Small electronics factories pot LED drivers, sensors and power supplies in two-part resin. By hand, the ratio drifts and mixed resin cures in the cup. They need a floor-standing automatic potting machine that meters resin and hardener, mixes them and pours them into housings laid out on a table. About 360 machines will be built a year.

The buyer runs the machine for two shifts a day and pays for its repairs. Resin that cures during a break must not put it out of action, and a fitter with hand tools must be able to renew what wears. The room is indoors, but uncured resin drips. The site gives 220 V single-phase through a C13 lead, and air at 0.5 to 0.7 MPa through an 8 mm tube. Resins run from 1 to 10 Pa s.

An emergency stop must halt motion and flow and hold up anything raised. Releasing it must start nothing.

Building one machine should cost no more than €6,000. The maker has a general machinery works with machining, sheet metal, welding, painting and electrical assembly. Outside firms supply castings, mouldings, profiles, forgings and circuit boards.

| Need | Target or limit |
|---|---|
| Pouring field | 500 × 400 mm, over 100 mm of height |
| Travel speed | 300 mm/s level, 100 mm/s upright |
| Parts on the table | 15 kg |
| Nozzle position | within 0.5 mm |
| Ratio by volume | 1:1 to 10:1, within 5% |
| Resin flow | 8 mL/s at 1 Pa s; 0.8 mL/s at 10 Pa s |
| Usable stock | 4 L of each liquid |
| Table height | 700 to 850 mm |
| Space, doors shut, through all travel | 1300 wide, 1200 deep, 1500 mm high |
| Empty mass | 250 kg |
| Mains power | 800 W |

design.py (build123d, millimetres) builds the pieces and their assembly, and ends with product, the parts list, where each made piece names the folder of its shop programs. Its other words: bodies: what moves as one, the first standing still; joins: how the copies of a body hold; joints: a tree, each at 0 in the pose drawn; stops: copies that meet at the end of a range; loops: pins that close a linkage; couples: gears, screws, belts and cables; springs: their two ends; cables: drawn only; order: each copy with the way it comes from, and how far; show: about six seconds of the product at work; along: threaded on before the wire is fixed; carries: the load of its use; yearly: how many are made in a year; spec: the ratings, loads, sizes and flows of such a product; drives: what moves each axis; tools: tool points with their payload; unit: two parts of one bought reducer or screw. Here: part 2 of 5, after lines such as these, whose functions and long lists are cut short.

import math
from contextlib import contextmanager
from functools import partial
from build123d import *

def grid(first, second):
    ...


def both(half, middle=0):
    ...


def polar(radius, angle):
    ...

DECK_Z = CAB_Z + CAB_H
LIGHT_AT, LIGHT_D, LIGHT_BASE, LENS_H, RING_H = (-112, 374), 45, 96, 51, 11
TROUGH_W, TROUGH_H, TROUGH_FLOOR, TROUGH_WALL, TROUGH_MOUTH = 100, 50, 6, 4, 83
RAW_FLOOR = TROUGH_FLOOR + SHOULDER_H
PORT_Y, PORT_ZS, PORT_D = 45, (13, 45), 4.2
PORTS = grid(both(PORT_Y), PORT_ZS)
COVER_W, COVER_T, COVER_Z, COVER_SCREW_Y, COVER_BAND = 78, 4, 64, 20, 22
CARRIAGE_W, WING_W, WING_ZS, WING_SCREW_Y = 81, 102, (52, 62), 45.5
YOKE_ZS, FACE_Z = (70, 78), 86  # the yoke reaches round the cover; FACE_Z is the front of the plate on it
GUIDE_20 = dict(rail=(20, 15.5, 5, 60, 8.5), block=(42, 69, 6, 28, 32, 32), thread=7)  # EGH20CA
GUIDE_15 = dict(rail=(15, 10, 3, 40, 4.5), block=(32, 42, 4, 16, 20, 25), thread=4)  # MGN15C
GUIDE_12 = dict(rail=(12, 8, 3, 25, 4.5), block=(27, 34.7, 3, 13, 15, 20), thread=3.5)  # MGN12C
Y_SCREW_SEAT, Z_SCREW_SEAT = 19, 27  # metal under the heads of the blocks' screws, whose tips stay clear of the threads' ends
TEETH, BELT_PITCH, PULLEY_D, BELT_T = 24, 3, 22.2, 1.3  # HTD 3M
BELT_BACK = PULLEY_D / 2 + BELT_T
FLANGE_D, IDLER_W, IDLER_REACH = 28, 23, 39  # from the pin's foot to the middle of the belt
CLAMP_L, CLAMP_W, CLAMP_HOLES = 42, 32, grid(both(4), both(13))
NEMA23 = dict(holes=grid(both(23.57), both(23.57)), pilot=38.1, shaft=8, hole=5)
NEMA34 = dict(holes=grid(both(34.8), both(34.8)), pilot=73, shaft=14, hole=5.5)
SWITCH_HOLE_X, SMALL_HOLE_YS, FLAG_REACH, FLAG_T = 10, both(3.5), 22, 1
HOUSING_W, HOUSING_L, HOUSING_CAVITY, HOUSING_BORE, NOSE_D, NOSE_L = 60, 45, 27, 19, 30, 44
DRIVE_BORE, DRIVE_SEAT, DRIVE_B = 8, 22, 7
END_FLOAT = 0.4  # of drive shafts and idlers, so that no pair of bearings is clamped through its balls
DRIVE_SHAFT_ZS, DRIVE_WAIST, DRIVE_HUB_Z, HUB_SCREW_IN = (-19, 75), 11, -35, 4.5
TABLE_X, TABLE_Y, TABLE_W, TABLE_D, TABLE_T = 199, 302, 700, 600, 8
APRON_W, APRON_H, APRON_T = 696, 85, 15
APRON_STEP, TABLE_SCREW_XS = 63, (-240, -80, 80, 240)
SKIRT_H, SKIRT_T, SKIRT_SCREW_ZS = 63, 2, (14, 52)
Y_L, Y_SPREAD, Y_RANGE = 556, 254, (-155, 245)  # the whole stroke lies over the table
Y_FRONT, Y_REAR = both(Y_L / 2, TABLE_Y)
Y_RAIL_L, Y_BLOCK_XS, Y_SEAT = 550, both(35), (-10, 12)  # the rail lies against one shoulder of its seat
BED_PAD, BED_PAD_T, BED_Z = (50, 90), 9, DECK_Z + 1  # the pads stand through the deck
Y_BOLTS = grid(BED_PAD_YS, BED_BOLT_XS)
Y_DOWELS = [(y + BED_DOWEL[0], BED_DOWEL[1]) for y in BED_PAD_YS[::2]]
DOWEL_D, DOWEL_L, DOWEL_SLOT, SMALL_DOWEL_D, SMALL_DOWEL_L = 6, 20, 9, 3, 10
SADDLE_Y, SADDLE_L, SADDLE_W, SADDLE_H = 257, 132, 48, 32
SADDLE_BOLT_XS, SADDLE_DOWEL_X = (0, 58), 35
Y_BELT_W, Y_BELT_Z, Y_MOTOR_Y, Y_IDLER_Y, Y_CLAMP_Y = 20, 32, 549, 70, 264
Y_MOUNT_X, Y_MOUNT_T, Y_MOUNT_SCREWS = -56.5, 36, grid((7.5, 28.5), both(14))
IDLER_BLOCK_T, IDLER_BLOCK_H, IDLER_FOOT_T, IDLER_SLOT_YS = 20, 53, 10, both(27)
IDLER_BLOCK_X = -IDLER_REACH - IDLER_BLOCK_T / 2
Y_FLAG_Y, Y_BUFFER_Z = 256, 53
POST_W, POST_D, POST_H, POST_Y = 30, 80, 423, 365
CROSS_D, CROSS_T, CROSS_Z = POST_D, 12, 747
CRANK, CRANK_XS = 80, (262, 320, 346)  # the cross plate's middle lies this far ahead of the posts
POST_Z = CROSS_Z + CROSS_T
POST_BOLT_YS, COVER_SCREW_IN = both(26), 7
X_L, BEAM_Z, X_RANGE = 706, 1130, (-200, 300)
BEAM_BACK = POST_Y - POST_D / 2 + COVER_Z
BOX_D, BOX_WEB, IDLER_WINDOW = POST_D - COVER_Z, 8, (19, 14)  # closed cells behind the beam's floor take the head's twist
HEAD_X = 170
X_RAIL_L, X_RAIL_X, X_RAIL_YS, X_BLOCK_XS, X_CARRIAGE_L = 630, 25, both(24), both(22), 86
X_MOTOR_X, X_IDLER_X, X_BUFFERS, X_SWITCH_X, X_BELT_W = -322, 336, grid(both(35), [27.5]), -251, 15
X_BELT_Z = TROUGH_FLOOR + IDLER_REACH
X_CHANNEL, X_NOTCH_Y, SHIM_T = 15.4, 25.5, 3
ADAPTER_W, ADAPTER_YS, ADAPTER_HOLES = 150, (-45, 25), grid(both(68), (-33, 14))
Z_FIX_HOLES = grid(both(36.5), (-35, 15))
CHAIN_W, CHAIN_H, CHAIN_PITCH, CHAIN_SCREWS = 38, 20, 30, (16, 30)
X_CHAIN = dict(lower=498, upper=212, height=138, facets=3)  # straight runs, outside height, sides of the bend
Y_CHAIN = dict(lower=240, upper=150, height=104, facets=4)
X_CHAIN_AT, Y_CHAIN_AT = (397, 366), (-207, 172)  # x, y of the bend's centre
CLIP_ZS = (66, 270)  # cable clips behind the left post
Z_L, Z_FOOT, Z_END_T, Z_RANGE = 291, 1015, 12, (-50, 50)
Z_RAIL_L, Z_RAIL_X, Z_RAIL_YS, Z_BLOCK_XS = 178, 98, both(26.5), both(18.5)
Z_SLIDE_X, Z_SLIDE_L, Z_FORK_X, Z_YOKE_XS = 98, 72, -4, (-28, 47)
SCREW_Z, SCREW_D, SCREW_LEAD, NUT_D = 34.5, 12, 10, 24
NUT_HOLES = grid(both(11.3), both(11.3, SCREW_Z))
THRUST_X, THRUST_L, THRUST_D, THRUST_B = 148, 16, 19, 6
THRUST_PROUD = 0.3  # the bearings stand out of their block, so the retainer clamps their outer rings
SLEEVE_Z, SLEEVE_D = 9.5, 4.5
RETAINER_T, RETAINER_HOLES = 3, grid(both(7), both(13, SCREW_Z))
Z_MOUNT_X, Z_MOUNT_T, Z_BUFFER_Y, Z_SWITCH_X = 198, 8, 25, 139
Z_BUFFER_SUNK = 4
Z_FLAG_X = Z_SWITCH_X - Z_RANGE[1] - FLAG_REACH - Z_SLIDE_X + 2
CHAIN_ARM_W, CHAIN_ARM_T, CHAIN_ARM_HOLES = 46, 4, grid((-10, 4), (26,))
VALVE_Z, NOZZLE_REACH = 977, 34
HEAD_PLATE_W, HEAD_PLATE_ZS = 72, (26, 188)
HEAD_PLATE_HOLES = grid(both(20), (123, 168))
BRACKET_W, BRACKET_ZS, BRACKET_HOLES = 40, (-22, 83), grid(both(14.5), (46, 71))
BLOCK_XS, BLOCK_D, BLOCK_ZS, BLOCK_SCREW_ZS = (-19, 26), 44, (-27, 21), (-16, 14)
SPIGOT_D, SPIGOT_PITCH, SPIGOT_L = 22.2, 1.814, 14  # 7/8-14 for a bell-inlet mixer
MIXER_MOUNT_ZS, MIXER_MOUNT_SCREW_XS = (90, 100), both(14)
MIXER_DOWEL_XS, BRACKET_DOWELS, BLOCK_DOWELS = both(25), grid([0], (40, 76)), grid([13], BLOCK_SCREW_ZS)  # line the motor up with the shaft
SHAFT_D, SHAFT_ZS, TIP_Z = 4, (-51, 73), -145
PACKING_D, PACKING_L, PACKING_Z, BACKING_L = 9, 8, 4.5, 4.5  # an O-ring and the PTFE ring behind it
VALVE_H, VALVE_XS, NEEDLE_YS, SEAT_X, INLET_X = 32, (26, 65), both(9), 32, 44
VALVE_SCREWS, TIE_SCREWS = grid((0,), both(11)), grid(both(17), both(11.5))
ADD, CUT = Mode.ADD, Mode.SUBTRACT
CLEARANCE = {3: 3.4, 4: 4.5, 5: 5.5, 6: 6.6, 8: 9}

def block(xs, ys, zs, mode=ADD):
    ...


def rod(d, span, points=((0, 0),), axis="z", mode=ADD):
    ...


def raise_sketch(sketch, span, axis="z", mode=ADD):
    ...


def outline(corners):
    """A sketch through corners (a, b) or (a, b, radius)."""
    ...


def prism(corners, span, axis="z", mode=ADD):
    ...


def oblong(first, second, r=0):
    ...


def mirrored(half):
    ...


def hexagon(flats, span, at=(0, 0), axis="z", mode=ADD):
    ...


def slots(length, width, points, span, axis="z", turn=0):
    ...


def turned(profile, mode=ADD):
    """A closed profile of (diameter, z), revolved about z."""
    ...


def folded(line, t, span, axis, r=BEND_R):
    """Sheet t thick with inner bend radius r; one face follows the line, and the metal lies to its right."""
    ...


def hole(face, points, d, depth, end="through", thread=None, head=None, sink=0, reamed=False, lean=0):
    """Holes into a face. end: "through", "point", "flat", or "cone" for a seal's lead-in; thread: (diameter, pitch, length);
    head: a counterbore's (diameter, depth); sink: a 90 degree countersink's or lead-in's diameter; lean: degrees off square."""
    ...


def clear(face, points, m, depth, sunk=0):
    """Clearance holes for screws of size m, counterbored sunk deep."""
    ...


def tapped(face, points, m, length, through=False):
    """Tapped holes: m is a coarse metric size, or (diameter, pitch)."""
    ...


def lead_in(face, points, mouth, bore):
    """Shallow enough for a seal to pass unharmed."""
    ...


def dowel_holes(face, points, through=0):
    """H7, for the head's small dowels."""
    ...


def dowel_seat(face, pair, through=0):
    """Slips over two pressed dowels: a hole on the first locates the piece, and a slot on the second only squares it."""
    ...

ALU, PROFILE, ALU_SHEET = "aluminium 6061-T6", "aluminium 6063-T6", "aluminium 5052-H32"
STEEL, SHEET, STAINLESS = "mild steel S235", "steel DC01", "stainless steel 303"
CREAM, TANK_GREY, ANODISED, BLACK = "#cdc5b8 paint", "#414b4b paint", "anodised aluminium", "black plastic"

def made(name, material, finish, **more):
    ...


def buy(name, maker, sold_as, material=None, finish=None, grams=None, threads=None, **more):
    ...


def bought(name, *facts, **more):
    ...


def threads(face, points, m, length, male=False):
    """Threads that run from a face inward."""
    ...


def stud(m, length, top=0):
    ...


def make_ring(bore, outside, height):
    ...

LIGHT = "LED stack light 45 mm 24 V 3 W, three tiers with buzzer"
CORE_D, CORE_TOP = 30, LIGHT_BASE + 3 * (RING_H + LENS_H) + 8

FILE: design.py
@bought("Light cap", LIGHT, "ABS", "#b3ab9c plastic", 10, threads(("-z", 0), [(0, 0)], (CORE_D, 1.5), 10))
def make_light_cap():
    with BuildPart() as piece:
        turned([(0, 10), (CORE_D, 10), (CORE_D, 0), (LIGHT_D, 0), (LIGHT_D, 13, 5), (0, 13)])
    return piece.part


buy("Light ring", partial(make_ring, CORE_D, LIGHT_D, RING_H), LIGHT, "ABS", "chrome", 10)
LENSES = {"Green lens": "#136b3c", "Amber lens": "#c86a20", "Red lens": "#ac1f24"}
for lens, colour in LENSES.items():
    buy(lens, partial(make_ring, CORE_D, LIGHT_D, LENS_H), LIGHT, "PC", colour + " plastic", 30)


# ================================================================ parts that the axes share
def trough_section(box=0):
    """The extrusion: a floor for the rails, two walls, and four open screw ports. The beam's has three closed cells behind the floor, with a web under each rail."""
    outer, wall, boss = TROUGH_W / 2, TROUGH_W / 2 - TROUGH_WALL, TROUGH_MOUTH / 2
    low, high = PORT_ZS
    half = [(outer, -box, 1), (outer, TROUGH_H, 1), (boss, TROUGH_H, 0.5), (boss, high - 5, 1), (wall, high - 8, 1),
            (wall, low + 8, 1), (boss, low + 5, 1), (boss, RAW_FLOOR, 0.5)]
    sides = [-wall, *(y for rail in X_RAIL_YS for y in both(BOX_WEB / 2, rail)), wall] if box else []
    with BuildSketch(mode=Mode.PRIVATE) as section:
        add(outline(mirrored(half)))
        for cell in zip(sides[::2], sides[1::2]):
            add(outline(oblong(cell, (TROUGH_WALL - box, 0), 2)), mode=CUT)
        with Locations(*PORTS):
            Circle(PORT_D / 2, mode=CUT)
        with Locations(*grid(both(PORT_Y - 2.5), PORT_ZS)):
            Rectangle(4, 2, mode=CUT)
    return section.sketch


def trough(xs, seat, box=0):
    """seat: the milled lane whose floor and shoulders are the rails' datum."""
    raise_sketch(trough_section(box), xs, "x")
    block(xs, seat, (TROUGH_FLOOR, RAW_FLOOR), CUT)
    for face in (("-x", xs[0]), ("+x", xs[1])):
        tapped(face, PORTS, 5, 18)


def twin_seat(guide, rail_ys):
    return both(rail_ys[1] + guide["rail"][0] / 2)


def floor_taps(points, m, t=TROUGH_FLOOR):
    tapped(("-z", 0), points, m, t, through=True)


def cover_section(band=0):
    """The cover extrusion, bevelled at both edges, with a shallow band down its middle."""
    half = [(COVER_W / 2, 0, 0.5), (COVER_W / 2, 2, 0.5), (COVER_W / 2 - 6, COVER_T, 3)]
    return outline(mirrored(half + ([(band / 2 + 1, COVER_T), (band / 2, COVER_T - 0.6)] if band else [])))


def rail_holes(guide, length, middle=0):
    pitch = guide["rail"][3]
    count = int((length - 15) // pitch) + 1
    return [middle + (k - (count - 1) / 2) * pitch for k in range(count)]


def block_holes(guide, xs=(0,), ys=(0,)):
    along, wide = guide["block"][4:]
    return [(x + a, y + b) for x, y in grid(xs, ys) for a, b in grid(both(along / 2), both(wide / 2))]


def rail_section(guide, play=0):
    w, h = guide["rail"][0] / 2 + play, guide["rail"][1]
    return mirrored([(w, 0), (w, 0.55 * h), (w - 0.12 * h, 0.7 * h), (w, 0.85 * h), (w, h + play)])


def make_rail(guide, length):
    with BuildPart() as piece:
        _, h, m, _, sunk = guide["rail"]
        prism(rail_section(guide), both(length / 2), "x")
        clear(("+z", h), grid(rail_holes(guide, length), [0]), m, h, sunk)
    return piece.part


def make_guide_block(guide):
    with BuildPart() as piece:
        w, length, under, top = guide["block"][:4]
        m = guide["rail"][2]
        block(both(0.34 * length), both(w / 2), (under, top))
        block(both(length / 2), both(w / 2 - 0.5), (under, top - 0.5))  # end caps with wipers
        prism(rail_section(guide, 0.03), both(length / 2), "x", CUT)
        rod(m, (top - guide["thread"], top), block_holes(guide), mode=CUT)
    return piece.part


for axis, guide, length, name, rail_grams, block_grams in (("Y", GUIDE_20, Y_RAIL_L, "EGH20CA", 1140, 240), ("X", GUIDE_15, X_RAIL_L, "MGN15C", 630, 59), ("Z", GUIDE_12, Z_RAIL_L, "MGN12C", 115, 34)):
    sold_as, m = f"linear guide {name}, rail {length} with two blocks", guide["rail"][2]
    buy(f"{axis} rail", partial(make_rail, guide, length), sold_as, "bearing steel", "steel", rail_grams)
    buy(f"{axis} block", partial(make_guide_block, guide), sold_as, "bearing steel", "steel", block_grams, threads(("+z", guide["block"][3]), block_holes(guide), m, guide["thread"]))


END_BELL = 12


def make_motor(frame, size, length, socket):
    """A stepper's stator with its face on z = 0, and its keyed socket on +y, socket below the face."""
    with BuildPart() as piece:
        half, inner = size / 2, frame["holes"][-1][0] - 5
        prism(oblong(both(half), both(half), 4), (-length, 0))
        for sx, sy in grid((-1, 1), (-1, 1)):
            prism(oblong(sorted((sx * inner, sx * (half + 9))), sorted((sy * inner, sy * (half + 9))), 4), (-length, -5), mode=CUT)
        for z in (-END_BELL, END_BELL - length):  # the end bells' seams
            for side in both(half):
                block(both(inner), both(0.4, side), both(0.3, z), CUT)
                block(both(0.4, side), both(inner), both(0.3, z), CUT)
        rod(7, (-length, 2 - length), grid(both(inner - 4), both(inner - 4)), mode=CUT)
        rod(5.5, (-length, 2 - length), grid(both(inner - 4), both(inner - 4)))  # the tie screws' heads
        rod(frame["pilot"], (0, 1.6))
        block(both(8), (half, half + 8), both(6, -socket))
        rod(frame["hole"], (-5, 0), frame["holes"], mode=CUT)
        rod(frame["shaft"] + 0.1, (-12, 1.6), mode=CUT)
        rod(0.6 * size + 0.4, (9.8 - length, -11.8), mode=CUT)
    return piece.part


def make_rotor(frame, size, length, shaft):
    with BuildPart() as piece:
        d = frame["shaft"]
        turned([(0, 10 - length), (0.6 * size, 10 - length), (0.6 * size, -12), (d, -12), (d, shaft - 0.5), (d - 1, shaft), (0, shaft)])
        block((d / 2 - 0.5, d), both(d), (3, shaft), CUT)  # flat for the set screw
    return piece.part


MOTORS = {  # frame, size, length, socket, shaft, grams, name
    "Y": (NEMA23, 57, 100, 90, 24, 1400, "stepper motor NEMA 23, 3 N m, 48 V 4 A"),
    "X": (NEMA23, 57, 76, 66, 24, 1050, "stepper motor NEMA 23, 2 N m, 48 V 3 A"),
    "Z": (NEMA23, 56, 84, 74, 21, 1000, "stepper motor NEMA 23, 1.2 N m, 48 V 3 A, with 24 V power-off brake"),
    "Mixer": (NEMA23, 60, 78, 28, 24, 900, "brushless motor 60 mm, 0.32 N m, 48 V 100 W"),
    "Pump": (NEMA34, 86, 80, 68, 32, 2300, "stepper motor NEMA 34, 4.5 N m, 48 V 4 A"),
}
for axis, (frame, size, length, socket, shaft, grams, sold_as) in MOTORS.items():
    buy(f"{axis} motor", partial(make_motor, frame, size, length, socket), sold_as, "steel", "#2c2c2c paint", round(0.75 * grams))
    buy(f"{axis} rotor", partial(make_rotor, frame, size, length, shaft), sold_as, "steel", "steel", round(0.25 * grams))


@bought("Mixer motor cap", MOTORS["Mixer"][-1], "steel", "chrome")
def make_mixer_motor_cap():
    """Covers the rear bearing."""
    with BuildPart() as piece:
        turned([(0, 0), (24, 0), (24, 3, 1.5), (0, 3)])
    return piece.part


def make_pulley(belt):
    with BuildPart() as piece:
        top = belt + 9
        turned([(8, 0), (18, 0), (18, 7), (FLANGE_D, 7), (FLANGE_D, 8), (PULLEY_D, 8), (PULLEY_D, top), (FLANGE_D, top), (FLANGE_D, top + 1), (8, top + 1)])
        rod(1.8, (8, top), [polar(PULLEY_D / 2 - 0.35, 360 * k / TEETH) for k in range(TEETH)], mode=CUT)
        for axis in "xy":
            rod(4, (0, 9), [(0, 3.5)], axis, CUT)
    return piece.part


def make_belt(centres, width):
    """The belt's corded back."""
    with BuildPart() as piece:
        with BuildSketch():
            with Locations((centres / 2, 0)):
                SlotCenterToCenter(centres, PULLEY_D + 2 * BELT_T)
                SlotCenterToCenter(centres, PULLEY_D, mode=CUT)
        extrude(amount=width / 2, both=True)
    return piece.part


for axis, centres, width in (("Y", Y_MOTOR_Y - Y_IDLER_Y, Y_BELT_W), ("X", X_IDLER_X - X_MOTOR_X, X_BELT_W)):
    buy(f"{axis} pulley", partial(make_pulley, width), f"timing pulley HTD 3M, 24 teeth, for {width} mm, bore 8", "aluminium", "aluminium",
        threads=[t for way in ("+x", "+y") for t in threads((way, 9), [(0, 3.5)], 4, 5)])
    buy(f"{axis} belt", partial(make_belt, centres, width), f"timing belt HTD 3M x {width}, polyurethane with steel cords", "TPU", "black rubber")


NOSE = [(NOSE_D - 1, NOSE_L), (NOSE_D - 0.04, NOSE_L - 0.5), (NOSE_D - 0.04, 0)]
SEAT_H7 = DRIVE_SEAT + 0.01
OUTER_SEAT = [(SEAT_H7 + 0.8, NOSE_L), (SEAT_H7, NOSE_L - 0.4), (SEAT_H7, NOSE_L - DRIVE_B - END_FLOAT), (HOUSING_BORE, NOSE_L - DRIVE_B - END_FLOAT)]
INNER_SEAT = [(NEMA23["pilot"] + 0.9, -HOUSING_L), (NEMA23["pilot"] + 0.1, 0.4 - HOUSING_L), (NEMA23["pilot"] + 0.1, 2.5 - HOUSING_L), (HOUSING_CAVITY, 2.5 - HOUSING_L),
              (HOUSING_CAVITY, 0), (SEAT_H7 + 0.8, 0), (SEAT_H7, 0.4), (SEAT_H7, DRIVE_B), (HOUSING_BORE, DRIVE_B)]


@made("Drive housing", ALU, ANODISED)
def make_drive_housing():
    """Its nose holds the bearings and stands in the axis' bore; the coupling turns in its body"""
    with BuildPart() as piece:
        block(both(HOUSING_W / 2), both(HOUSING_W / 2), (-HOUSING_L, 0))
        turned([(0, NOSE_L), *NOSE, (0, 0)])
        turned([(0, NOSE_L), *OUTER_SEAT, *INNER_SEAT[::-1], (0, -HOUSING_L)], CUT)
        for face in (("-z", -HOUSING_L), ("+z", 0)):
            hole(face, NEMA23["holes"], CLEARANCE[4], HOUSING_L / 2 + 1, "point")  # drilled from both ends
        key_holes("Drive", ("+x", HOUSING_W / 2), DRIVE_HUB_Z, (HOUSING_W - HOUSING_CAVITY) / 2)
    return piece.part


JOURNAL_D, STUB_D = DRIVE_BORE + 0.006, DRIVE_BORE - 0.01  # k5 for the 608 bearings, g6 for coupling and pulley
DRIVE_SHOULDERS, DRIVE_FLAT = (DRIVE_B, NOSE_L - DRIVE_B), DRIVE_BORE / 2 - 0.5


@made("Drive shaft", "steel C45", "blackened steel")
def make_drive_shaft():
    with BuildPart() as piece:
        tail, tip = DRIVE_SHAFT_ZS
        turned([(0, tail), (STUB_D - 1, tail), (STUB_D, tail + 0.5), (STUB_D, tip - 0.5), (STUB_D - 1, tip), (0, tip)])
        rod(JOURNAL_D, (0, NOSE_L))
        rod(DRIVE_WAIST, DRIVE_SHOULDERS)
        for zs in ((tail, -4), (NOSE_L + 1, tip)):  # flats for the coupling and the pulley
            block((DRIVE_FLAT, DRIVE_BORE), both(DRIVE_BORE), zs, CUT)
    return piece.part


IDLER_SEAT = [(16.6, 0), (15.99, 0.3), (15.99, 5), (14, 5)]  # M7, for a 688 bearing


@made("Idler", ALU, "aluminium")
def make_idler():
    with BuildPart() as piece:
        half = [*IDLER_SEAT[::-1], (FLANGE_D, 0), (FLANGE_D, 1), (PULLEY_D, 1)]
        turned(half + [(d, IDLER_W - z) for d, z in reversed(half)])
    return piece.part


PIN_SHOULDER = IDLER_REACH - IDLER_W / 2
PIN_L = PIN_SHOULDER + IDLER_W + END_FLOAT
IDLER_PIN = [(7.4, PIN_L), (8, PIN_L - 0.3), (8, PIN_SHOULDER), (10, PIN_SHOULDER), (10, PIN_SHOULDER - 1.5), (15, PIN_SHOULDER - 1.5), (15, 0)]


@made("Idler pin", "free-cutting steel 11SMnPb30", "blackened steel")
def make_idler_pin():
    with BuildPart() as piece:
        turned([(0, PIN_L), *IDLER_PIN, (0, 0)])
        tapped(("+z", PIN_L), [(0, 0)], 5, 10)
        tapped(("-z", 0), [(0, 0)], 6, 12)
    return piece.part


@bought("Belt clamp", "toothed clamp plate HTD 3M", "aluminium", "aluminium", threads=threads(("+z", 0), CLAMP_HOLES, 3, 6))
def make_belt_clamp():
    with BuildPart() as piece:
        block(both(CLAMP_L / 2), both(CLAMP_W / 2), (-6, 0))
        rod(1.8, both(10.5), [((k + 0.5) * BELT_PITCH, -0.35) for k in range(*both(CLAMP_L // BELT_PITCH // 2))], "y", CUT)  # seven teeth for each end
        rod(3, (-6, 0), CLAMP_HOLES, mode=CUT)
    return piece.part


@bought("Home switch", "slotted photo sensor 24 V, NPN", "PBT", BLACK, 6)
def make_home_switch():
    with BuildPart() as piece:
        block((-3, SWITCH_HOLE_X + 4), both(6.7), (0, 3))
        block(both(3), both(6.7), (3, 12))
        block(both(3), both(2.5), (3, 12), CUT)
        rod(3.2, (0, 3), grid([SWITCH_HOLE_X], SMALL_HOLE_YS), mode=CUT)
    return piece.part


@made("Home flag", "stainless steel 304", "stainless steel")
def make_home_flag():
    """Lies under its carriage; the blade runs ahead on the middle line."""
    with BuildPart() as piece:
        block(both(6), both(7), (-FLAG_T, 0))
        block((6, 7), (3, 7), (-FLAG_T, 0))
        block((12, FLAG_REACH + 3), both(FLAG_T / 2), (-7, -2.5))
        folded([(-FLAG_T / 2, -7), (-FLAG_T / 2, 0), (7, 0)], FLAG_T, (7, 12), "x", r=FLAG_T)
        clear(("+z", 0), grid([0], SMALL_HOLE_YS), 3, FLAG_T)
    return piece.part


def chain_pins(lower, upper, height, facets):
    """The pins of a chain that lies along -x, bends up about x = 0 and comes back."""
    low, high = (round(run / CHAIN_PITCH) for run in (lower, upper))
    bend = [polar((height - CHAIN_H) / 2, 180 * k / facets - 90) for k in range(facets + 1)]
    if math.dist(*bend[:2]) > 1.5 * CHAIN_PITCH:  # two links to a side
        bend = [p for a, b in zip(bend, bend[1:]) for p in (a, ((a[0] + b[0]) / 2, (a[1] + b[1]) / 2))] + bend[-1:]
    return ([(lower * (k / low - 1), CHAIN_H / 2) for k in range(low)] + [(x, height / 2 + z) for x, z in bend]
            + [(-upper * (k + 1) / high, height - CHAIN_H / 2) for k in range(high)])


def make_chain(lower, upper, height, facets):
    pins, half = chain_pins(lower, upper, height, facets), CHAIN_W / 2
    links = [(Pos((a[0] + b[0]) / 2, (a[1] + b[1]) / 2) * Rot(0, 0, math.degrees(math.atan2(b[1] - a[1], b[0] - a[0]))), math.dist(a, b)) for a, b in zip(pins, pins[1:])]
    with BuildSketch() as cheeks:
        for at, length in links:
            with Locations(at):
                Polygon(*mirrored([(length / 2 - 0.5, -CHAIN_H / 2), (length / 2 - 0.5, 0), (length / 2 - 4.5, CHAIN_H / 2)]), align=None)
    with BuildSketch() as knuckles:
        with Locations(*pins):
            Circle(CHAIN_H / 2 - 0.3)
    with BuildSketch() as bars:
        with Locations(*[at * Pos(0, z) for at, _ in links for z in both(CHAIN_H / 2 - 1)]):
            Rectangle(19, 2)
    with BuildPart() as piece:
        for side in (-1, 1):
            raise_sketch(cheeks.sketch, sorted((side * (half - 4), side * half)), "y")
            raise_sketch(knuckles.sketch, sorted((side * (half - 4), side * (half - 1))), "y")
        raise_sketch(bars.sketch, both(half - 4), "y")
        block((-lower - 38, -lower - 1), both(half), (0, 3))
        prism([(-lower - 38, 3), (-lower - 1, 3), (-lower - 1, CHAIN_H), (-lower - 36, 13)], (-half, 4 - half), "y")
        rod(4.5, (0, 3), [(-lower - x, 0) for x in CHAIN_SCREWS], mode=CUT)
    return piece.part


def make_chain_end():
    """The moving end bracket; its top lies on z = 0."""
    with BuildPart() as piece:
        block((-38, -1), both(CHAIN_W / 2), (-5, 0))
        rod(CHAIN_H - 0.5, both(CHAIN_W / 2), [(0, -CHAIN_H / 2)], "y", CUT)
        rod(4, (-5, 0), [(-x, 0) for x in CHAIN_SCREWS], mode=CUT)
    return piece.part


for axis, chain, grams in (("Y", Y_CHAIN, 220), ("X", X_CHAIN, 350)):
    sold_as = f"cable drag chain 15x30, bend height {chain['height']}, with end brackets"
    buy(f"{axis} chain", partial(make_chain, **chain), sold_as, "PA6", "#363636 plastic", grams)
    buy(f"{axis} chain end", make_chain_end, sold_as, "steel", "#363636 paint", threads=threads(("+z", 0), [(-x, 0) for x in CHAIN_SCREWS], 4, 5))


def hub_screws(length, start=0):
    return [(0, start + HUB_SCREW_IN), (0, start + length - HUB_SCREW_IN)]


def make_coupling(d, length, lower, upper):
    """A flexible coupling: two hubs with a set screw each, and the waist between them."""
    with BuildPart() as piece:
        mid = length / 2
        bore = [(upper, mid), (lower, mid)] if upper != lower else []
        turned([(lower, 0), (d, 0), (d, mid - 2), (d - 2, mid - 2), (d - 2, mid + 2), (d, mid + 2), (d, length), (upper, length), *bore])
        rod(4, (0, d / 2), hub_screws(length), "x", CUT)
    return piece.part


COUPLINGS = {"Z": (20, 25, 6, 8), "Mixer": (18, 25, SHAFT_D, 8), "Drive": (25, 30, 8, DRIVE_BORE), "Pump": (30, 40, 12, 14)}  # diameter, length, bores
for axis, (d, length, lower, upper) in COUPLINGS.items():
    kind = "one-piece slit coupling" if axis in ("Z", "Mixer") else "backlash-free jaw coupling"
    buy(f"{axis} coupling", partial(make_coupling, d, length, lower, upper), f"{kind} {d}x{length}, bores {lower} and {upper}", "aluminium", "aluminium",
        threads=[t for spot, bore in zip(hub_screws(length), (lower, upper)) for t in threads(("+x", d / 2), [spot], 4, (d - bore) / 2)])


def key_holes(axis, face, start, wall):
    """Through these a key reaches the set screws of a coupling that begins at start."""
    hole(face, hub_screws(COUPLINGS[axis][1], start), 6, wall + 1)


def motor_seat(face, centre, depth):
    """NEMA 23: the pilot bore with its lead-in, and four tapped holes."""
    hole(face, [centre], NEMA23["pilot"] + 0.1, depth, sink=NEMA23["pilot"] + 0.9, reamed=True)
    tapped(face, [(centre[0] + a, centre[1] + b) for a, b in NEMA23["holes"]], 4, depth, through=True)


def housing_seat(face, centre, depth):
    """The bore for a drive housing's nose, and four tapped holes."""
    hole(face, [centre], NOSE_D, depth, sink=NOSE_D + 1, reamed=True)
    tapped(face, [(centre[0] + a, centre[1] + b) for a, b in NEMA23["holes"]], 4, 12)


def carriage_body(length, guide, block_xs, rail_ys, screw_seat):
    """Stands on four guide blocks, and reaches out under the cover with two wings."""
    foot, top = TROUGH_FLOOR + guide["block"][3], WING_ZS[1]
    prism(mirrored([(CARRIAGE_W / 2, foot), (CARRIAGE_W / 2, WING_ZS[0]), (WING_W / 2, WING_ZS[0]), (WING_W / 2, top)]), both(length / 2), "x")
    clear(("+z", top), block_holes(guide, block_xs, rail_ys), 3, top - foot, top - foot - screw_seat)
    tapped(("+z", top), grid(block_xs, both(WING_SCREW_Y)), 4, top - WING_ZS[0], through=True)


def yoke_ribs(xs, screw_xs):
    for side in (-1, 1):
        block(xs, (side * (COVER_W / 2 + 1.5), side * WING_W / 2), (WING_ZS[1], YOKE_ZS[0]))
    clear(("+z", YOKE_ZS[1]), grid(screw_xs, both(WING_SCREW_Y)), 4, YOKE_ZS[1] - WING_ZS[1], 4.5)


# ================================================================ table and Y axis
TABLE_SCREWS = grid(TABLE_SCREW_XS, both(Y_L / 2 + APRON_T / 2))
APRON_HOLES = [(x + y, z) for x in both(Y_SPREAD) for y, z in PORTS]


@made("Table", ALU, "#7d766f anodised")
def make_table():
    with BuildPart() as piece:
        prism(oblong(both(TABLE_W / 2), both(TABLE_D / 2), 2), (0, TABLE_T))
        hole(("+z", TABLE_T), TABLE_SCREWS, CLEARANCE[4], TABLE_T, sink=9)
    return piece.part


def apron():
    """Its outer face lies on y = 0."""
    block(both(APRON_W / 2), (0, APRON_T), (0, APRON_H))
    clear(("-y", 0), APRON_HOLES, 5, APRON_T, 5.5)
    tapped(("+y", APRON_T), grid(both(Y_SPREAD), [Y_BUFFER_Z]), 6, 9.5)
    tapped(("+z", APRON_H), grid(TABLE_SCREW_XS, [APRON_T / 2]), 4, 10)
    for face in (("-x", -APRON_W / 2), ("+x", APRON_W / 2)):
        tapped(face, grid([APRON_T / 2], SKIRT_SCREW_ZS), 4, 10)


@made("Front apron", ALU, ANODISED)
def make_front_apron():
    with BuildPart() as piece:
        apron()
    return piece.part


Y_MOUNT_HOLES = [(-Y_MOUNT_X - x, Y_BELT_Z + z) for x, z in Y_MOUNT_SCREWS]


@made("Rear apron", ALU, ANODISED)
def make_rear_apron():
    with BuildPart() as piece:
        apron()
        for side in (-1, 1):  # the bridge's slot stays open to the rear, so it can't trap a finger
            prism(oblong(sorted((side * Y_SPREAD, side * APRON_W)), (APRON_STEP, 2 * APRON_H), 6.5), (0, APRON_T), "y", CUT)
        clear(("-y", 0), Y_MOUNT_HOLES, 5, APRON_T, 6.5)
    return piece.part


SKIRT_HOLES = grid(both(Y_L / 2 + APRON_T / 2), SKIRT_SCREW_ZS)


@made("Side skirt", ALU_SHEET, ANODISED)
def make_side_skirt():
    with BuildPart() as piece:
        prism(oblong(both(Y_L / 2 + APRON_T), (0.5, SKIRT_H), 1), both(SKIRT_T / 2), "x")
        clear(("+x", SKIRT_T / 2), SKIRT_HOLES, 4, SKIRT_T)
    return piece.part


@made("Y trough", PROFILE, ANODISED)
def make_y_trough():
    with BuildPart() as piece:
        trough(both(Y_L / 2), Y_SEAT)
        floor_taps(grid(rail_holes(GUIDE_20, Y_RAIL_L), [0]), 5)
        clear(("-z", 0), Y_BOLTS, 6, RAW_FLOOR)
        hole(("-z", 0), Y_DOWELS[:1], DOWEL_D, RAW_FLOOR, sink=DOWEL_D + 0.8, reamed=True)
        slots(DOWEL_SLOT, DOWEL_D + 0.02, Y_DOWELS[1:], (0, RAW_FLOOR))
    return piece.part


@made("Y saddle", ALU, ANODISED)
def make_y_saddle():
    with BuildPart() as piece:
        top = ("+z", SADDLE_H)
        prism(oblong(both(SADDLE_L / 2), both(SADDLE_W / 2), 2), (0, SADDLE_H))
        clear(top, block_holes(GUIDE_20, Y_BLOCK_XS), 5, SADDLE_H, SADDLE_H - Y_SCREW_SEAT)
        tapped(top, grid(SADDLE_BOLT_XS, [0]), 6, 13)
        hole(top, [(SADDLE_DOWEL_X, 0)], DOWEL_D, SADDLE_H, sink=DOWEL_D + 0.8, reamed=True)
    return piece.part


@made("Y motor mount", ALU, ANODISED)
def make_y_motor_mount():
    with BuildPart() as piece:
        back, half, face = Y_REAR - Y_MOTOR_Y, HOUSING_W / 2, ("-x", 0)
        prism([(-half, -half, 3), (back, -half), (back, half), (-half, half, 3)], (0, Y_MOUNT_T), "x")
        housing_seat(face, (0, 0), Y_MOUNT_T)
        tapped(("+y", back), Y_MOUNT_SCREWS, 5, 9)
    return piece.part


@made("Y idler block", ALU, ANODISED)
def make_y_idler_block():
    """Shifts in its slots to tension the belt, and carries the home switch."""
    with BuildPart() as piece:
        prism(mirrored([(38, 0), (38, IDLER_FOOT_T), (15, IDLER_FOOT_T, 4.5), (15, IDLER_BLOCK_H)]), both(IDLER_BLOCK_T / 2), "x")
        slots(10.6, 6.6, grid([0], IDLER_SLOT_YS), (0, IDLER_FOOT_T), turn=90)
        clear(("-x", -IDLER_BLOCK_T / 2), [(0, BED_Z + Y_BELT_Z - DECK_Z)], 6, IDLER_BLOCK_T, 9)
        tapped(("+z", IDLER_BLOCK_H), grid(SMALL_HOLE_YS, [0]), 3, 7)
    return piece.part


CLAMP_BLOCK_H = CROSS_Z - BED_Z - Y_BELT_Z - BELT_BACK
CLAMP_BLOCK_SCREW_XS = both(8)


@made("Y clamp block", ALU, ANODISED)
def make_y_clamp_block():
    with BuildPart() as piece:
        top = ("+z", CLAMP_BLOCK_H)
        prism(oblong(both(CLAMP_L / 2), both(CLAMP_W / 2), 1), (0, CLAMP_BLOCK_H))
        clear(top, CLAMP_HOLES, 3, CLAMP_BLOCK_H)
        tapped(top, grid(CLAMP_BLOCK_SCREW_XS, [0]), 4, 10)
    return piece.part


# ================================================================ bridge and X axis
POST_XS = both(X_L / 2 + POST_W / 2)
CROSS_BOLTS = grid(both(Y_SPREAD), [SADDLE_Y - POST_Y + x for x in SADDLE_BOLT_XS])
CROSS_DOWELS = grid(both(Y_SPREAD), [SADDLE_Y - POST_Y + SADDLE_DOWEL_X])
CROSS_CLAMP_HOLES = [(b, Y_CLAMP_Y - POST_Y + a) for a, b in CLAMP_HOLES]
CROSS_BLOCK_HOLES = [(0, Y_CLAMP_Y - POST_Y + x) for x in CLAMP_BLOCK_SCREW_XS]
Y_CHAIN_SCREW_YS = [Y_CHAIN_AT[1] + Y_CHAIN["upper"] + x - POST_Y for x in CHAIN_SCREWS]
Y_CHAIN_TOP = DECK_Z + Y_CHAIN["height"] - POST_Z


@made("Cross plate", ALU, ANODISED)
def make_cross_plate():
    """Passes under the table and carries both posts. The left saddle locates it; the right one's dowel lies in a slot and only squares it."""
    with BuildPart() as piece:
        top, under = ("+z", CROSS_T), ("-z", 0)
        end, (front, back), (inner, bevel, outer) = X_L / 2 + POST_W, both(CROSS_D / 2), CRANK_XS
        prism(mirrored([(bevel, front - CRANK, 10), (outer, front, 6.5), (end, front, 2), (end, back, 2), (inner, back, 10), (inner, back - CRANK, 6.5)]), (0, CROSS_T))
        clear(under, grid(POST_XS, POST_BOLT_YS), 8, CROSS_T, 7)
        clear(top, CROSS_BOLTS, 6, CROSS_T, 6.5)
        hole(top, CROSS_DOWELS[:1] + grid(POST_XS, [0]), DOWEL_D, CROSS_T, sink=DOWEL_D + 0.8, reamed=True)
        slots(DOWEL_SLOT, DOWEL_D + 0.02, CROSS_DOWELS[1:], (0, CROSS_T))
        clear(top, CROSS_CLAMP_HOLES, 3, CROSS_T, 1.5)
        clear(top, CROSS_BLOCK_HOLES, 4, CROSS_T, 4.5)
        tapped(under, [(IDLER_BLOCK_X + x, Y_FLAG_Y - POST_Y) for x in SMALL_HOLE_YS], 3, 6.5)
    return piece.part


POST_PORTS = [(BEAM_BACK - POST_Y - z, BEAM_Z - POST_Z + y) for y, z in PORTS]


def post(side):
    """Its top closes the beam's end and takes the cover."""
    prism(oblong(both(POST_D / 2), (0, POST_H)), both(POST_W / 2), "x")
    clear(("+x" if side > 0 else "-x", side * POST_W / 2), POST_PORTS, 5, POST_W, 5.5)
    tapped(("-y", -POST_D / 2), grid([side * (POST_W / 2 - COVER_SCREW_IN)], both(COVER_SCREW_Y, BEAM_Z - POST_Z)), 4, 10)
    tapped(("-z", 0), grid([0], POST_BOLT_YS), 8, 18)
    hole(("-z", 0), [(0, 0)], DOWEL_D, 12, "point", sink=DOWEL_D + 0.8, reamed=True)
    tapped(("-x" if side > 0 else "+x", -side * POST_W / 2), [(BEAM_BACK - POST_Y - z, BEAM_Z - POST_Z + y) for y, z in X_BUFFERS], 4, 8)


@made("Left post", ALU, ANODISED)
def make_left_post():
    with BuildPart() as piece:
        post(-1)
        tapped(("-x", -POST_W / 2), grid(Y_CHAIN_SCREW_YS, [Y_CHAIN_TOP + 20]), 4, 10)
        tapped(("+y", POST_D / 2), grid([10], CLIP_ZS), 4, 10)
    return piece.part


@made("Right post", ALU, ANODISED)
def make_right_post():
    with BuildPart() as piece:
        post(1)
    return piece.part


@bought("Cable clip", "nylon P-clip for a harness", "PA6", BLACK)
def make_cable_clip():
    with BuildPart() as piece:
        prism([(5, 0), (5, 2), (-4, 2), (-4, 17, 3), (-25, 17, 3), (-25, 0), (-23.5, 0), (-23.5, 15.5, 1.5), (-5.5, 15.5, 1.5), (-5.5, 0)], both(6), "y")
        rod(4.5, (0, 2), mode=CUT)
    return piece.part


CHAIN_BRACKET_T, Y_CHAIN_REACH = 2, TABLE_X - X_L / 2 - POST_W - Y_CHAIN_AT[0]


@made("Y chain bracket", ALU_SHEET, ANODISED)
def make_y_chain_bracket():
    with BuildPart() as piece:
        folded([(0, 30), (0, 0), (-Y_CHAIN_REACH - CHAIN_W / 2, 0)], CHAIN_BRACKET_T, (Y_CHAIN_SCREW_YS[0] - 9, Y_CHAIN_SCREW_YS[1] + 9), "y", r=2)
        clear(("+x", 0), grid(Y_CHAIN_SCREW_YS, [20]), 4, CHAIN_BRACKET_T)
        clear(("+z", CHAIN_BRACKET_T), grid([-Y_CHAIN_REACH], Y_CHAIN_SCREW_YS), 4, CHAIN_BRACKET_T)
    return piece.part


X_CHAIN_FEET = [(X_CHAIN_AT[0] - X_CHAIN["lower"] - x - TABLE_X, BEAM_BACK - X_CHAIN_AT[1]) for x in CHAIN_SCREWS]


@made("Beam", PROFILE, ANODISED)
def make_beam():
    with BuildPart() as piece:
        back, seat = ("-z", -BOX_D), ("+z", TROUGH_FLOOR)
        trough(both(X_L / 2), twin_seat(GUIDE_15, X_RAIL_YS), BOX_D)
        housing_seat(back, (X_MOTOR_X, 0), BOX_D + TROUGH_FLOOR)
        slots(10.6, 6.6, [(X_IDLER_X, 0)], (0, TROUGH_FLOOR))  # the idler shifts to tension the belt
        slots(*IDLER_WINDOW, [(X_IDLER_X, 0)], (-BOX_D, TROUGH_WALL - BOX_D))
        tapped(seat, grid(rail_holes(GUIDE_15, X_RAIL_L, X_RAIL_X), X_RAIL_YS), 3, 8)
        tapped(seat, grid([X_SWITCH_X - SWITCH_HOLE_X], SMALL_HOLE_YS), 3, TROUGH_FLOOR, through=True)
        hole(back, [(X_SWITCH_X, 0)], SLEEVE_D, BOX_D + TROUGH_FLOOR)
        hole(("+y", TROUGH_W / 2), [(HEAD_X - TABLE_X + a, X_BELT_Z + b) for a, b in CLAMP_HOLES if b < 0], 6.5, TROUGH_WALL + 0.5)  # for the belt clamp's key
        tapped(("+y", TROUGH_W / 2), X_CHAIN_FEET, 4, TROUGH_WALL + 0.5, through=True)
    return piece.part


X_COVER_HOLES = grid(both(X_L / 2 + POST_W - COVER_SCREW_IN), both(COVER_SCREW_Y))


@made("Beam cover", PROFILE, ANODISED)
def make_beam_cover():
    with BuildPart() as piece:
        raise_sketch(cover_section(COVER_BAND), both(X_L / 2 + POST_W), "x")
        clear(("+z", COVER_T), X_COVER_HOLES, 4, COVER_T)
    return piece.part


X_CLAMP_HOLES = [(a, X_BELT_Z + b) for a, b in CLAMP_HOLES]

@made("X carriage", ALU, ANODISED)
def make_x_carriage():
    with BuildPart() as piece:
        foot = TROUGH_FLOOR + GUIDE_15["block"][3]
        carriage_body(X_CARRIAGE_L, GUIDE_15, X_BLOCK_XS, X_RAIL_YS, 2.5)
        block(both(X_CARRIAGE_L), both(X_CHANNEL), (foot + 6, WING_ZS[1]), CUT)  # both runs of the belt pass through
        prism(oblong(both(8), (X_NOTCH_Y, WING_W)), (foot, WING_ZS[1]), mode=CUT)
        clear(("+y", X_NOTCH_Y), X_CLAMP_HOLES, 3, X_NOTCH_Y - X_CHANNEL)
        tapped(("-z", foot), grid([0], SMALL_HOLE_YS), 3, 6, through=True)
    return piece.part


@made("Belt shim", ALU_SHEET, "aluminium")
def make_belt_shim():
    with BuildPart() as piece:
        prism(oblong(both(CLAMP_L / 2), both(CLAMP_W / 2 + 0.8), 1), (0, SHIM_T))
        clear(("+z", SHIM_T), CLAMP_HOLES, 3, SHIM_T)
    return piece.part


@made("X yoke", ALU, ANODISED)
def make_x_yoke():
    with BuildPart() as piece:
        x, wing, (low, high) = X_CARRIAGE_L / 2, ADAPTER_W / 2, ADAPTER_YS
        prism(mirrored([(x, -WING_W / 2), (x, low, 5.5), (wing, low, 2), (wing, high, 2), (x, high, 5.5), (x, WING_W / 2)]), YOKE_ZS)
        yoke_ribs(both(x), X_BLOCK_XS)
        tapped(("+z", YOKE_ZS[1]), ADAPTER_HOLES, 5, 8, through=True)
    return piece.part


@made("Adapter plate", ALU, ANODISED)
def make_adapter_plate():
    with BuildPart() as piece:
        prism(oblong(both(ADAPTER_W / 2), ADAPTER_YS, 2), (YOKE_ZS[1], FACE_Z))
        clear(("+z", FACE_Z), ADAPTER_HOLES, 5, 8, 5)
        clear(("-z", YOKE_ZS[1]), Z_FIX_HOLES, 5, 8, 5.3)
    return piece.part


# ================================================================ Z axis
THRUST_SCREWS, Z_MOUNT_SCREWS = grid([THRUST_X + THRUST_L / 2], both(7.5)), grid([Z_MOUNT_X + Z_MOUNT_T / 2], both(14))
Z_COVER_HOLES = grid((-Z_END_T / 2, Z_L + Z_END_T / 2), both(COVER_SCREW_Y))
Z_CABLE_SLOT, Z_SLOT_SIZE = (Z_L - 17, 34), (26, 12)


@made("Z trough", PROFILE, ANODISED)
def make_z_trough():
    with BuildPart() as piece:
        trough((0, Z_L), twin_seat(GUIDE_12, Z_RAIL_YS))
        floor_taps(grid(rail_holes(GUIDE_12, Z_RAIL_L, Z_RAIL_X), Z_RAIL_YS) + grid([Z_SWITCH_X - SWITCH_HOLE_X], SMALL_HOLE_YS), 3)
        floor_taps([(BEAM_Z + y - Z_FOOT, x) for x, y in Z_FIX_HOLES], 5, RAW_FLOOR)
        clear(("-z", 0), THRUST_SCREWS + Z_MOUNT_SCREWS, 4, TROUGH_FLOOR)
        slots(*Z_SLOT_SIZE, [Z_CABLE_SLOT], (0, RAW_FLOOR))
    return piece.part


@bought("Slot grommet", "oval grommet for a 26x12 slot in a 6 mm wall", "rubber NBR", "black rubber")
def make_slot_grommet():
    with BuildPart() as piece:
        for more, zs in ((0.2, (-TROUGH_FLOOR, 0)), (4, (0, 1.5))):
            with BuildSketch(Plane.XY.offset(zs[0])):
                SlotOverall(*(size + more for size in Z_SLOT_SIZE))
            extrude(amount=zs[1] - zs[0])
        slots(*(size - 2 for size in Z_SLOT_SIZE), [(0, 0)], (-TROUGH_FLOOR, 1.5))
    return piece.part


def z_end_plate(outside):
    prism(oblong(both(WING_W / 2), (0, TROUGH_H + 2)), (0, Z_END_T), "x")
    prism(mirrored([(WING_W / 2, TROUGH_H + 2), (COVER_W / 2, COVER_Z)]), (0, Z_END_T), "x")
    clear(outside, PORTS, 5, Z_END_T, 5.5)
    tapped(("+z", COVER_Z), grid([Z_END_T / 2], both(COVER_SCREW_Y)), 4, 10)


@made("Z top plate", ALU, ANODISED)
def make_z_top_plate():
    with BuildPart() as piece:
        z_end_plate(("+x", Z_END_T))
        tapped(("+x", Z_END_T), CHAIN_ARM_HOLES, 4, Z_END_T, through=True)
    return piece.part


@made("Z bottom plate", ALU, ANODISED)
def make_z_bottom_plate():
    with BuildPart() as piece:
        z_end_plate(("-x", 0))
        hole(("+x", Z_END_T), [(0, SCREW_Z)], 10.5, 8, "flat")
        hole(("+x", Z_END_T), [(0, SCREW_Z)], 13.01, 6, "flat", sink=13.6, reamed=True)  # H7 seat, in which the 686 bearing floats endwise
        hole(("+x", Z_END_T), NUT_HOLES, 7, 3.5, "flat")  # room for the ball nut's screws
        tapped(("+x", Z_END_T), [(Z_BUFFER_Y, SCREW_Z)], 4, 7)
    return piece.part


@made("Z cover", PROFILE, ANODISED)
def make_z_cover():
    with BuildPart() as piece:
        raise_sketch(cover_section(), (-Z_END_T, Z_L + Z_END_T), "x")
        clear(("+z", COVER_T), Z_COVER_HOLES, 4, COVER_T)
    return piece.part


@made("Z slide", ALU, ANODISED)
def make_z_slide():
    with BuildPart() as piece:
        foot, end = TROUGH_FLOOR + GUIDE_12["block"][3], ("-x", -Z_SLIDE_L / 2)
        carriage_body(Z_SLIDE_L, GUIDE_12, Z_BLOCK_XS, Z_RAIL_YS, Z_SCREW_SEAT)
        block((Z_FORK_X, Z_SLIDE_L), both(12.5), (foot, WING_ZS[1]), CUT)  # forked, to pass the thrust block
        hole(end, [(0, SCREW_Z)], NUT_D + 0.05, Z_SLIDE_L / 2 + Z_FORK_X, sink=NUT_D + 0.8, reamed=True)
        tapped(end, NUT_HOLES, 3, 7.5)
        for face, depth in ((end, Z_BUFFER_SUNK), (("+x", Z_SLIDE_L / 2), Z_BUFFER_SUNK / 2)):  # where the buffers meet it, 1 past the range
            hole(face, [(Z_BUFFER_Y, SCREW_Z)], 14, depth, "flat")
        tapped(("-z", foot), grid([Z_FLAG_X], SMALL_HOLE_YS), 3, 5, through=True)
    return piece.part


Z_YOKE_HOLES = [(VALVE_Z + z - Z_FOOT - Z_SLIDE_X, x) for x, z in HEAD_PLATE_HOLES]


@made("Z yoke", ALU, ANODISED)
def make_z_yoke():
    with BuildPart() as piece:
        block(Z_YOKE_XS, both(WING_W / 2), YOKE_ZS)
        yoke_ribs(Z_YOKE_XS, Z_BLOCK_XS)
        tapped(("+z", YOKE_ZS[1]), Z_YOKE_HOLES, 5, 8, through=True)
    return piece.part


@made("Thrust block", ALU, ANODISED)
def make_thrust_block():
    with BuildPart() as piece:
        length = THRUST_L - THRUST_PROUD
        top = ("+x", length)
        block((0, length), both(12), (TROUGH_FLOOR, 54))
        hole(top, [(0, SCREW_Z)], 16, length)
        hole(top, [(0, SCREW_Z)], THRUST_D, 2 * THRUST_B - THRUST_PROUD, "flat", sink=THRUST_D + 0.6, reamed=True)  # H7 seat for two 719/8 bearings
        tapped(top, RETAINER_HOLES, 3, 7)
        hole(top, [(0, SLEEVE_Z)], SLEEVE_D, length)  # the home switch's lead
        tapped(("-z", TROUGH_FLOOR), [(x - THRUST_X, y) for x, y in THRUST_SCREWS], 4, 8)
    return piece.part


@made("Bearing retainer", "stainless steel 304", "stainless steel")
def make_bearing_retainer():
    """Bears on the outer rings alone; its screws are tightened crosswise to 0.15 N m, with thread locker"""
    with BuildPart() as piece:
        prism(oblong(both(11.5), both(18, SCREW_Z), 2), (0, RETAINER_T), "x")
        hole(("+x", RETAINER_T), [(0, SCREW_Z)], 16, RETAINER_T)
        clear(("+x", RETAINER_T), RETAINER_HOLES, 3, RETAINER_T)
    return piece.part


@made("Z motor mount", ALU, ANODISED)
def make_z_motor_mount():
    with BuildPart() as piece:
        block((0, Z_MOUNT_T), both(30), (TROUGH_FLOOR, COVER_Z - 1))
        motor_seat(("+x", Z_MOUNT_T), (0, SCREW_Z), Z_MOUNT_T)
        tapped(("+x", Z_MOUNT_T), [(Z_BUFFER_Y, SCREW_Z)], 4, Z_MOUNT_T, through=True)
        tapped(("-z", TROUGH_FLOOR), [(x - Z_MOUNT_X, y) for x, y in Z_MOUNT_SCREWS], 4, 7.5)
    return piece.part


BALL_SCREW = "ball screw 1210, grade C7, with flanged nut and machined ends"
SHOULDER = THRUST_X + THRUST_L - 2 * THRUST_B
SCREW_END = SHOULDER + 32
TAIL_D = 6.006  # k5, for a 686 bearing


@bought("Ball screw", BALL_SCREW, "bearing steel", "steel", 140, stud((8, 1), 8, SHOULDER + 20))
def make_ball_screw():
    with BuildPart() as piece:
        turned([(0, -5.5), (5.4, -5.5), (TAIL_D, -5.2), (TAIL_D, 0), (8, 0), (8, 1), (SCREW_D, 1), (SCREW_D, SHOULDER), (8, SHOULDER),
                (8, SHOULDER + 20), (6, SHOULDER + 20), (6, SCREW_END), (0, SCREW_END)])
        block((2.5, 4), both(4), (SHOULDER + 21, SCREW_END), CUT)
    return piece.part


@bought("Ball nut", BALL_SCREW, "bearing steel", "steel", 120)
def make_ball_nut():
    with BuildPart() as piece:
        prism(oblong(both(15), both(15), 3), (-8, 0))
        rod(NUT_D, (0, 32))
        rod(SCREW_D + 0.1, (-8, 32), mode=CUT)
        rod(3.4, (-8, 0), [(y, z - SCREW_Z) for y, z in NUT_HOLES], mode=CUT)
    return piece.part


@bought("Bearing nut", "precision lock nut M8x1", "steel", "blackened steel", threads=threads(("+z", 7), [(0, 0)], (8, 1), 7))
def make_bearing_nut():
    with BuildPart() as piece:
        rod(11.5, (0, 3))
        hexagon(12, (3, 7))
        rod(8, (0, 7), mode=CUT)
    return piece.part


buy("Lead sleeve", partial(make_ring, 3.2, SLEEVE_D + 0.2, THRUST_L), "silicone grommet sleeve 3.2x4.7x16", "silicone", "black rubber")
buy("Long lead sleeve", partial(make_ring, 3.2, SLEEVE_D + 0.2, BOX_D + TROUGH_FLOOR), "silicone grommet sleeve 3.2x4.7x22", "silicone", "black rubber")
buy("Thrust bearing inner", partial(make_ring, 8, 12.4, THRUST_B), "angular contact ball bearing 719/8, 8x19x6", "bearing steel", "steel")
buy("Thrust bearing outer", partial(make_ring, 12.8, THRUST_D, THRUST_B), "angular contact ball bearing 719/8, 8x19x6", "bearing steel", "steel")

Z_BACK = BEAM_BACK - FACE_Z
CHAIN_ARM_ENDS = [(X_CHAIN_AT[0] - X_CHAIN["upper"] - x - HEAD_X, X_CHAIN_AT[1] - Z_BACK) for x in CHAIN_SCREWS]
CHAIN_ARM_ROOTS = [(-y, -z) for y, z in CHAIN_ARM_HOLES]


@made("X chain arm", ALU_SHEET, ANODISED)
def make_x_chain_arm():
    with BuildPart() as piece:
        prism(oblong(both(CHAIN_ARM_W / 2, 1), (-40, X_CHAIN_AT[1] - Z_BACK + CHAIN_W / 2), 3), (0, CHAIN_ARM_T))
        clear(("+z", CHAIN_ARM_T), CHAIN_ARM_ENDS + CHAIN_ARM_ROOTS, 4, CHAIN_ARM_T)
    return piece.part


# ================================================================ mixing head
MIXER_MOUNT_HOLES = grid(MIXER_MOUNT_SCREW_XS, [sum(MIXER_MOUNT_ZS) / 2])
HEAD_PLATE_DOWELS = grid(MIXER_DOWEL_XS, [sum(MIXER_MOUNT_ZS) / 2]) + BRACKET_DOWELS


@made("Head plate", ALU, ANODISED)
def make_head_plate():
    with BuildPart() as piece:
        prism(oblong(both(HEAD_PLATE_W / 2), HEAD_PLATE_ZS, 2), (0, 8), "y")
        clear(("-y", 0), HEAD_PLATE_HOLES, 5, 8, 5)
        tapped(("-y", 0), BRACKET_HOLES, 4, 8, through=True)
        clear(("+y", 8), MIXER_MOUNT_HOLES, 4, 8, 4.5)
        dowel_holes(("-y", 0), HEAD_PLATE_DOWELS, through=8)
    return piece.part


@made("Valve bracket", ALU, ANODISED)
def make_valve_bracket():
    with BuildPart() as piece:
        t = NOZZLE_REACH - BLOCK_D / 2
        prism(oblong(both(BRACKET_W / 2), BRACKET_ZS, 2), (0, t), "y")
        clear(("-y", 0), BRACKET_HOLES, 4, t, 4.5)
        clear(("+y", t), grid([0], BLOCK_SCREW_ZS), 4, t, 4.5)
        dowel_seat(("+y", t), BRACKET_DOWELS)
        dowel_seat(("-y", 0), BLOCK_DOWELS, through=t)
    return piece.part


@made("Mixer motor mount", ALU, "#2c2c2c anodised")
def make_mixer_motor_mount():
    with BuildPart() as piece:
        t, w = MIXER_MOUNT_ZS[1] - MIXER_MOUNT_ZS[0], HEAD_PLATE_W / 2
        prism([(-w, -NOZZLE_REACH, 4), (w, -NOZZLE_REACH, 4), (w, NOZZLE_REACH), (-w, NOZZLE_REACH)], (0, t))
        motor_seat(("+z", t), (0, 0), t)
        tapped(("+y", NOZZLE_REACH), grid(MIXER_MOUNT_SCREW_XS, [t / 2]), 4, 10)
        dowel_seat(("+y", NOZZLE_REACH), grid(MIXER_DOWEL_XS, [t / 2]))
    return piece.part


SPIGOT_Z = BLOCK_ZS[0] - SPIGOT_L
SPIGOT_RELIEF = (19.5, 0.5, 4)  # diameter; from and to, below the block
GLAND_THREAD, GLAND_DEPTH, OUTLET_Y = (12, 1), 7, 6.4
SHAFT_SEAL, SHAFT_BUSH = (7, 3), (5.5, 6)  # diameter and length
buy("Shaft bush", partial(make_ring, SHAFT_D, SHAFT_BUSH[0] + 0.04, SHAFT_BUSH[1]), "plain bearing bush 4x5.5x6, PTFE on a stainless back", "stainless steel", "stainless steel")


@bought("Shaft seal", "spring-energised PTFE rotary shaft seal 4x7x3, 20 bar, silicone-filled", "PTFE", "white plastic")
def make_shaft_seal():
    with BuildPart() as piece:
        (d, length), lip, heel = SHAFT_SEAL, SHAFT_D - 0.1, SHAFT_D + 0.05
        turned([(lip, 0), (d + 0.08, 0), (d + 0.08, length - 0.8), (d - 0.8, length), (heel, length), (heel, length / 2), (lip, 0.6)])
    return piece.part


@made("Mixing block", ALU, "polished aluminium",
      threads=stud((SPIGOT_D, SPIGOT_PITCH), 10, SPIGOT_Z + 10) + threads(("+z", BLOCK_ZS[1]), [(0, 0)], GLAND_THREAD, GLAND_DEPTH))
def make_mixing_block():
    """Resin and hardener keep to their own passages, and first meet in the tube. The shaft's seal lies flush in the spigot's face,
    so all mixed glue leaves with the tube; the bush runs behind it, in a bore packed with grease up to the gland."""
    with BuildPart() as piece:
        (left, right), (low, top), half = BLOCK_XS, BLOCK_ZS, BLOCK_D / 2
        prism([(left, -half, 12), (right, -half, 7), (right, half, 7), (left, half, 12)], BLOCK_ZS)
        neck, collar, relief = SPIGOT_RELIEF
        turned([(0, low), (SPIGOT_D, low), (SPIGOT_D, low - collar), (neck, low - collar), (neck, low - relief), (SPIGOT_D, low - relief),
                (SPIGOT_D, SPIGOT_Z + 1), (SPIGOT_D - 2, SPIGOT_Z), (0, SPIGOT_Z)])
        core, spigot = GLAND_THREAD[0] - GLAND_THREAD[1], ("-z", SPIGOT_Z)
        hole(("+z", top), [(0, 0)], PACKING_D, top - PACKING_Z, "flat")
        hole(("+z", top), [(0, 0)], core, GLAND_DEPTH + 2, "flat", (*GLAND_THREAD, GLAND_DEPTH))  # the O-ring passes the thread untouched
        lead_in(("+z", top - GLAND_DEPTH - 2), [(0, 0)], core - 0.2, PACKING_D)
        hole(spigot, [(0, 0)], SHAFT_D + 0.8, PACKING_Z - SPIGOT_Z)
        hole(spigot, [(0, 0)], SHAFT_BUSH[0], SHAFT_SEAL[1] + SHAFT_BUSH[1] + 0.5, "flat", reamed=True)
        hole(spigot, [(0, 0)], *SHAFT_SEAL, "flat", sink=SHAFT_SEAL[0] + 0.6, reamed=True)
        hole(spigot, grid([0], both(OUTLET_Y)), 4, 2 - SPIGOT_Z, "point")
        for y in NEEDLE_YS:
            hole(("+x", right), [(y, 0)], 3.5, right, "point", lean=math.degrees(math.atan2(y - math.copysign(OUTLET_Y, y), right)))
        tapped(("+x", right), VALVE_SCREWS, 4, 9)
        tapped(("+y", half), grid([0], BLOCK_SCREW_ZS), 4, 8)
        dowel_holes(("+y", half), BLOCK_DOWELS)
    return piece.part


GLAND_BORE, GLAND_FLATS_Z = SHAFT_D + 0.2, 14.5
BACKING = [(PACKING_D - 0.65, 0), (PACKING_D - 0.05, 0.3), (PACKING_D - 0.05, BACKING_L)]
GLAND = [(8.8, 0), (8.8, 3), (10.6, 3), (12, 3.7), (12, 7), (10.4, 7), (10.4, 8.5), (14, 8.5), (14, 21.5)]


@made("Gland", "brass C360", "brass", threads=stud(GLAND_THREAD, 4, 7))
def make_gland():
    with BuildPart() as piece:
        turned([(GLAND_BORE, 0), *GLAND, (GLAND_BORE, GLAND[-1][1])])
        for side in (-1, 1):
            block((side * 6, side * 8), both(8), (GLAND_FLATS_Z, GLAND[-1][1]), CUT)  # spanner flats
    return piece.part


@made("Backing ring", "PTFE", "white plastic")
def make_backing_ring():
    with BuildPart() as piece:
        turned([(SHAFT_D, 0), *BACKING, (SHAFT_D, BACKING_L)])
    return piece.part


SHAFT_L = SHAFT_ZS[1] - SHAFT_ZS[0]
STEM_D = SHAFT_D - 0.04  # shaft and needles run in their backing rings


@made("Mixer shaft", STAINLESS, "stainless steel")
def make_mixer_shaft():
    with BuildPart() as piece:
        turned([(0, 0), (SHAFT_D - 0.8, 0), (STEM_D, 0.4), (STEM_D, SHAFT_L - 0.4), (SHAFT_D - 0.8, SHAFT_L), (0, SHAFT_L)])
        for zs in ((0, 8), (SHAFT_L - 12, SHAFT_L)):  # flats for the mixing element and the coupling
            block((SHAFT_D / 2 - 0.5, SHAFT_D), both(SHAFT_D), zs, CUT)
    return piece.part


MIXER = "dynamic mixer tube 13 mm, bell inlet"


@bought("Mixer tube", MIXER, "PP", "#9c706c plastic")
def make_mixer_tube():
    with BuildPart() as piece:
        tip = TIP_Z - SPIGOT_Z
        turned([(19.5, 0), (19.5, -8), (13.4, -8), (13.4, tip + 22), (3.5, tip), (2, tip), (11.4, tip + 22), (11.4, -6.5), (17, -6.5), (17, 0)])
    return piece.part


@bought("Mixing element", MIXER, "acetal (POM)", "#b0504c plastic")
def make_mixing_element():
    """Slides on the shaft's flat and stands in the tube's cone, so it comes off with the tube."""
    with BuildPart() as piece:
        rod(7, (-13, -2.5))
        rod(4, (-80, -13))
        with Locations(*[Pos(0, 0, -17 - 7.85 * k) * Rot(0, 0, 45 + 90 * k) for k in range(9)]):
            Box(10.6, 1.5, 7)
        with BuildSketch(Plane.XY.offset(-10.2)):
            Circle((SHAFT_D + 0.1) / 2)
            with Locations((SHAFT_D / 2 + 0.6, 0)):
                Rectangle(2, 4, mode=CUT)
        extrude(amount=9, mode=CUT)
        turned([(0, -2.5), (5.6, -2.5), (3, -3.8), (0, -3.8)], CUT)  # lead-in
    return piece.part


@bought("Mixer nut", "mixer retaining nut 7/8-14", "aluminium", "aluminium", threads=threads(("+z", 12), [(0, 0)], (SPIGOT_D, SPIGOT_PITCH), 14))
def make_mixer_nut():
    with BuildPart() as piece:
        turned([(14, -12), (25, -12), (28, -10), (28, 12), (SPIGOT_D, 12), (SPIGOT_D, -2), (20, -2), (20, -8), (14, -8)])
        rod(3, (-12, 12), [polar(14.6, 30 * k) for k in range(12)], mode=CUT)
    return piece.part
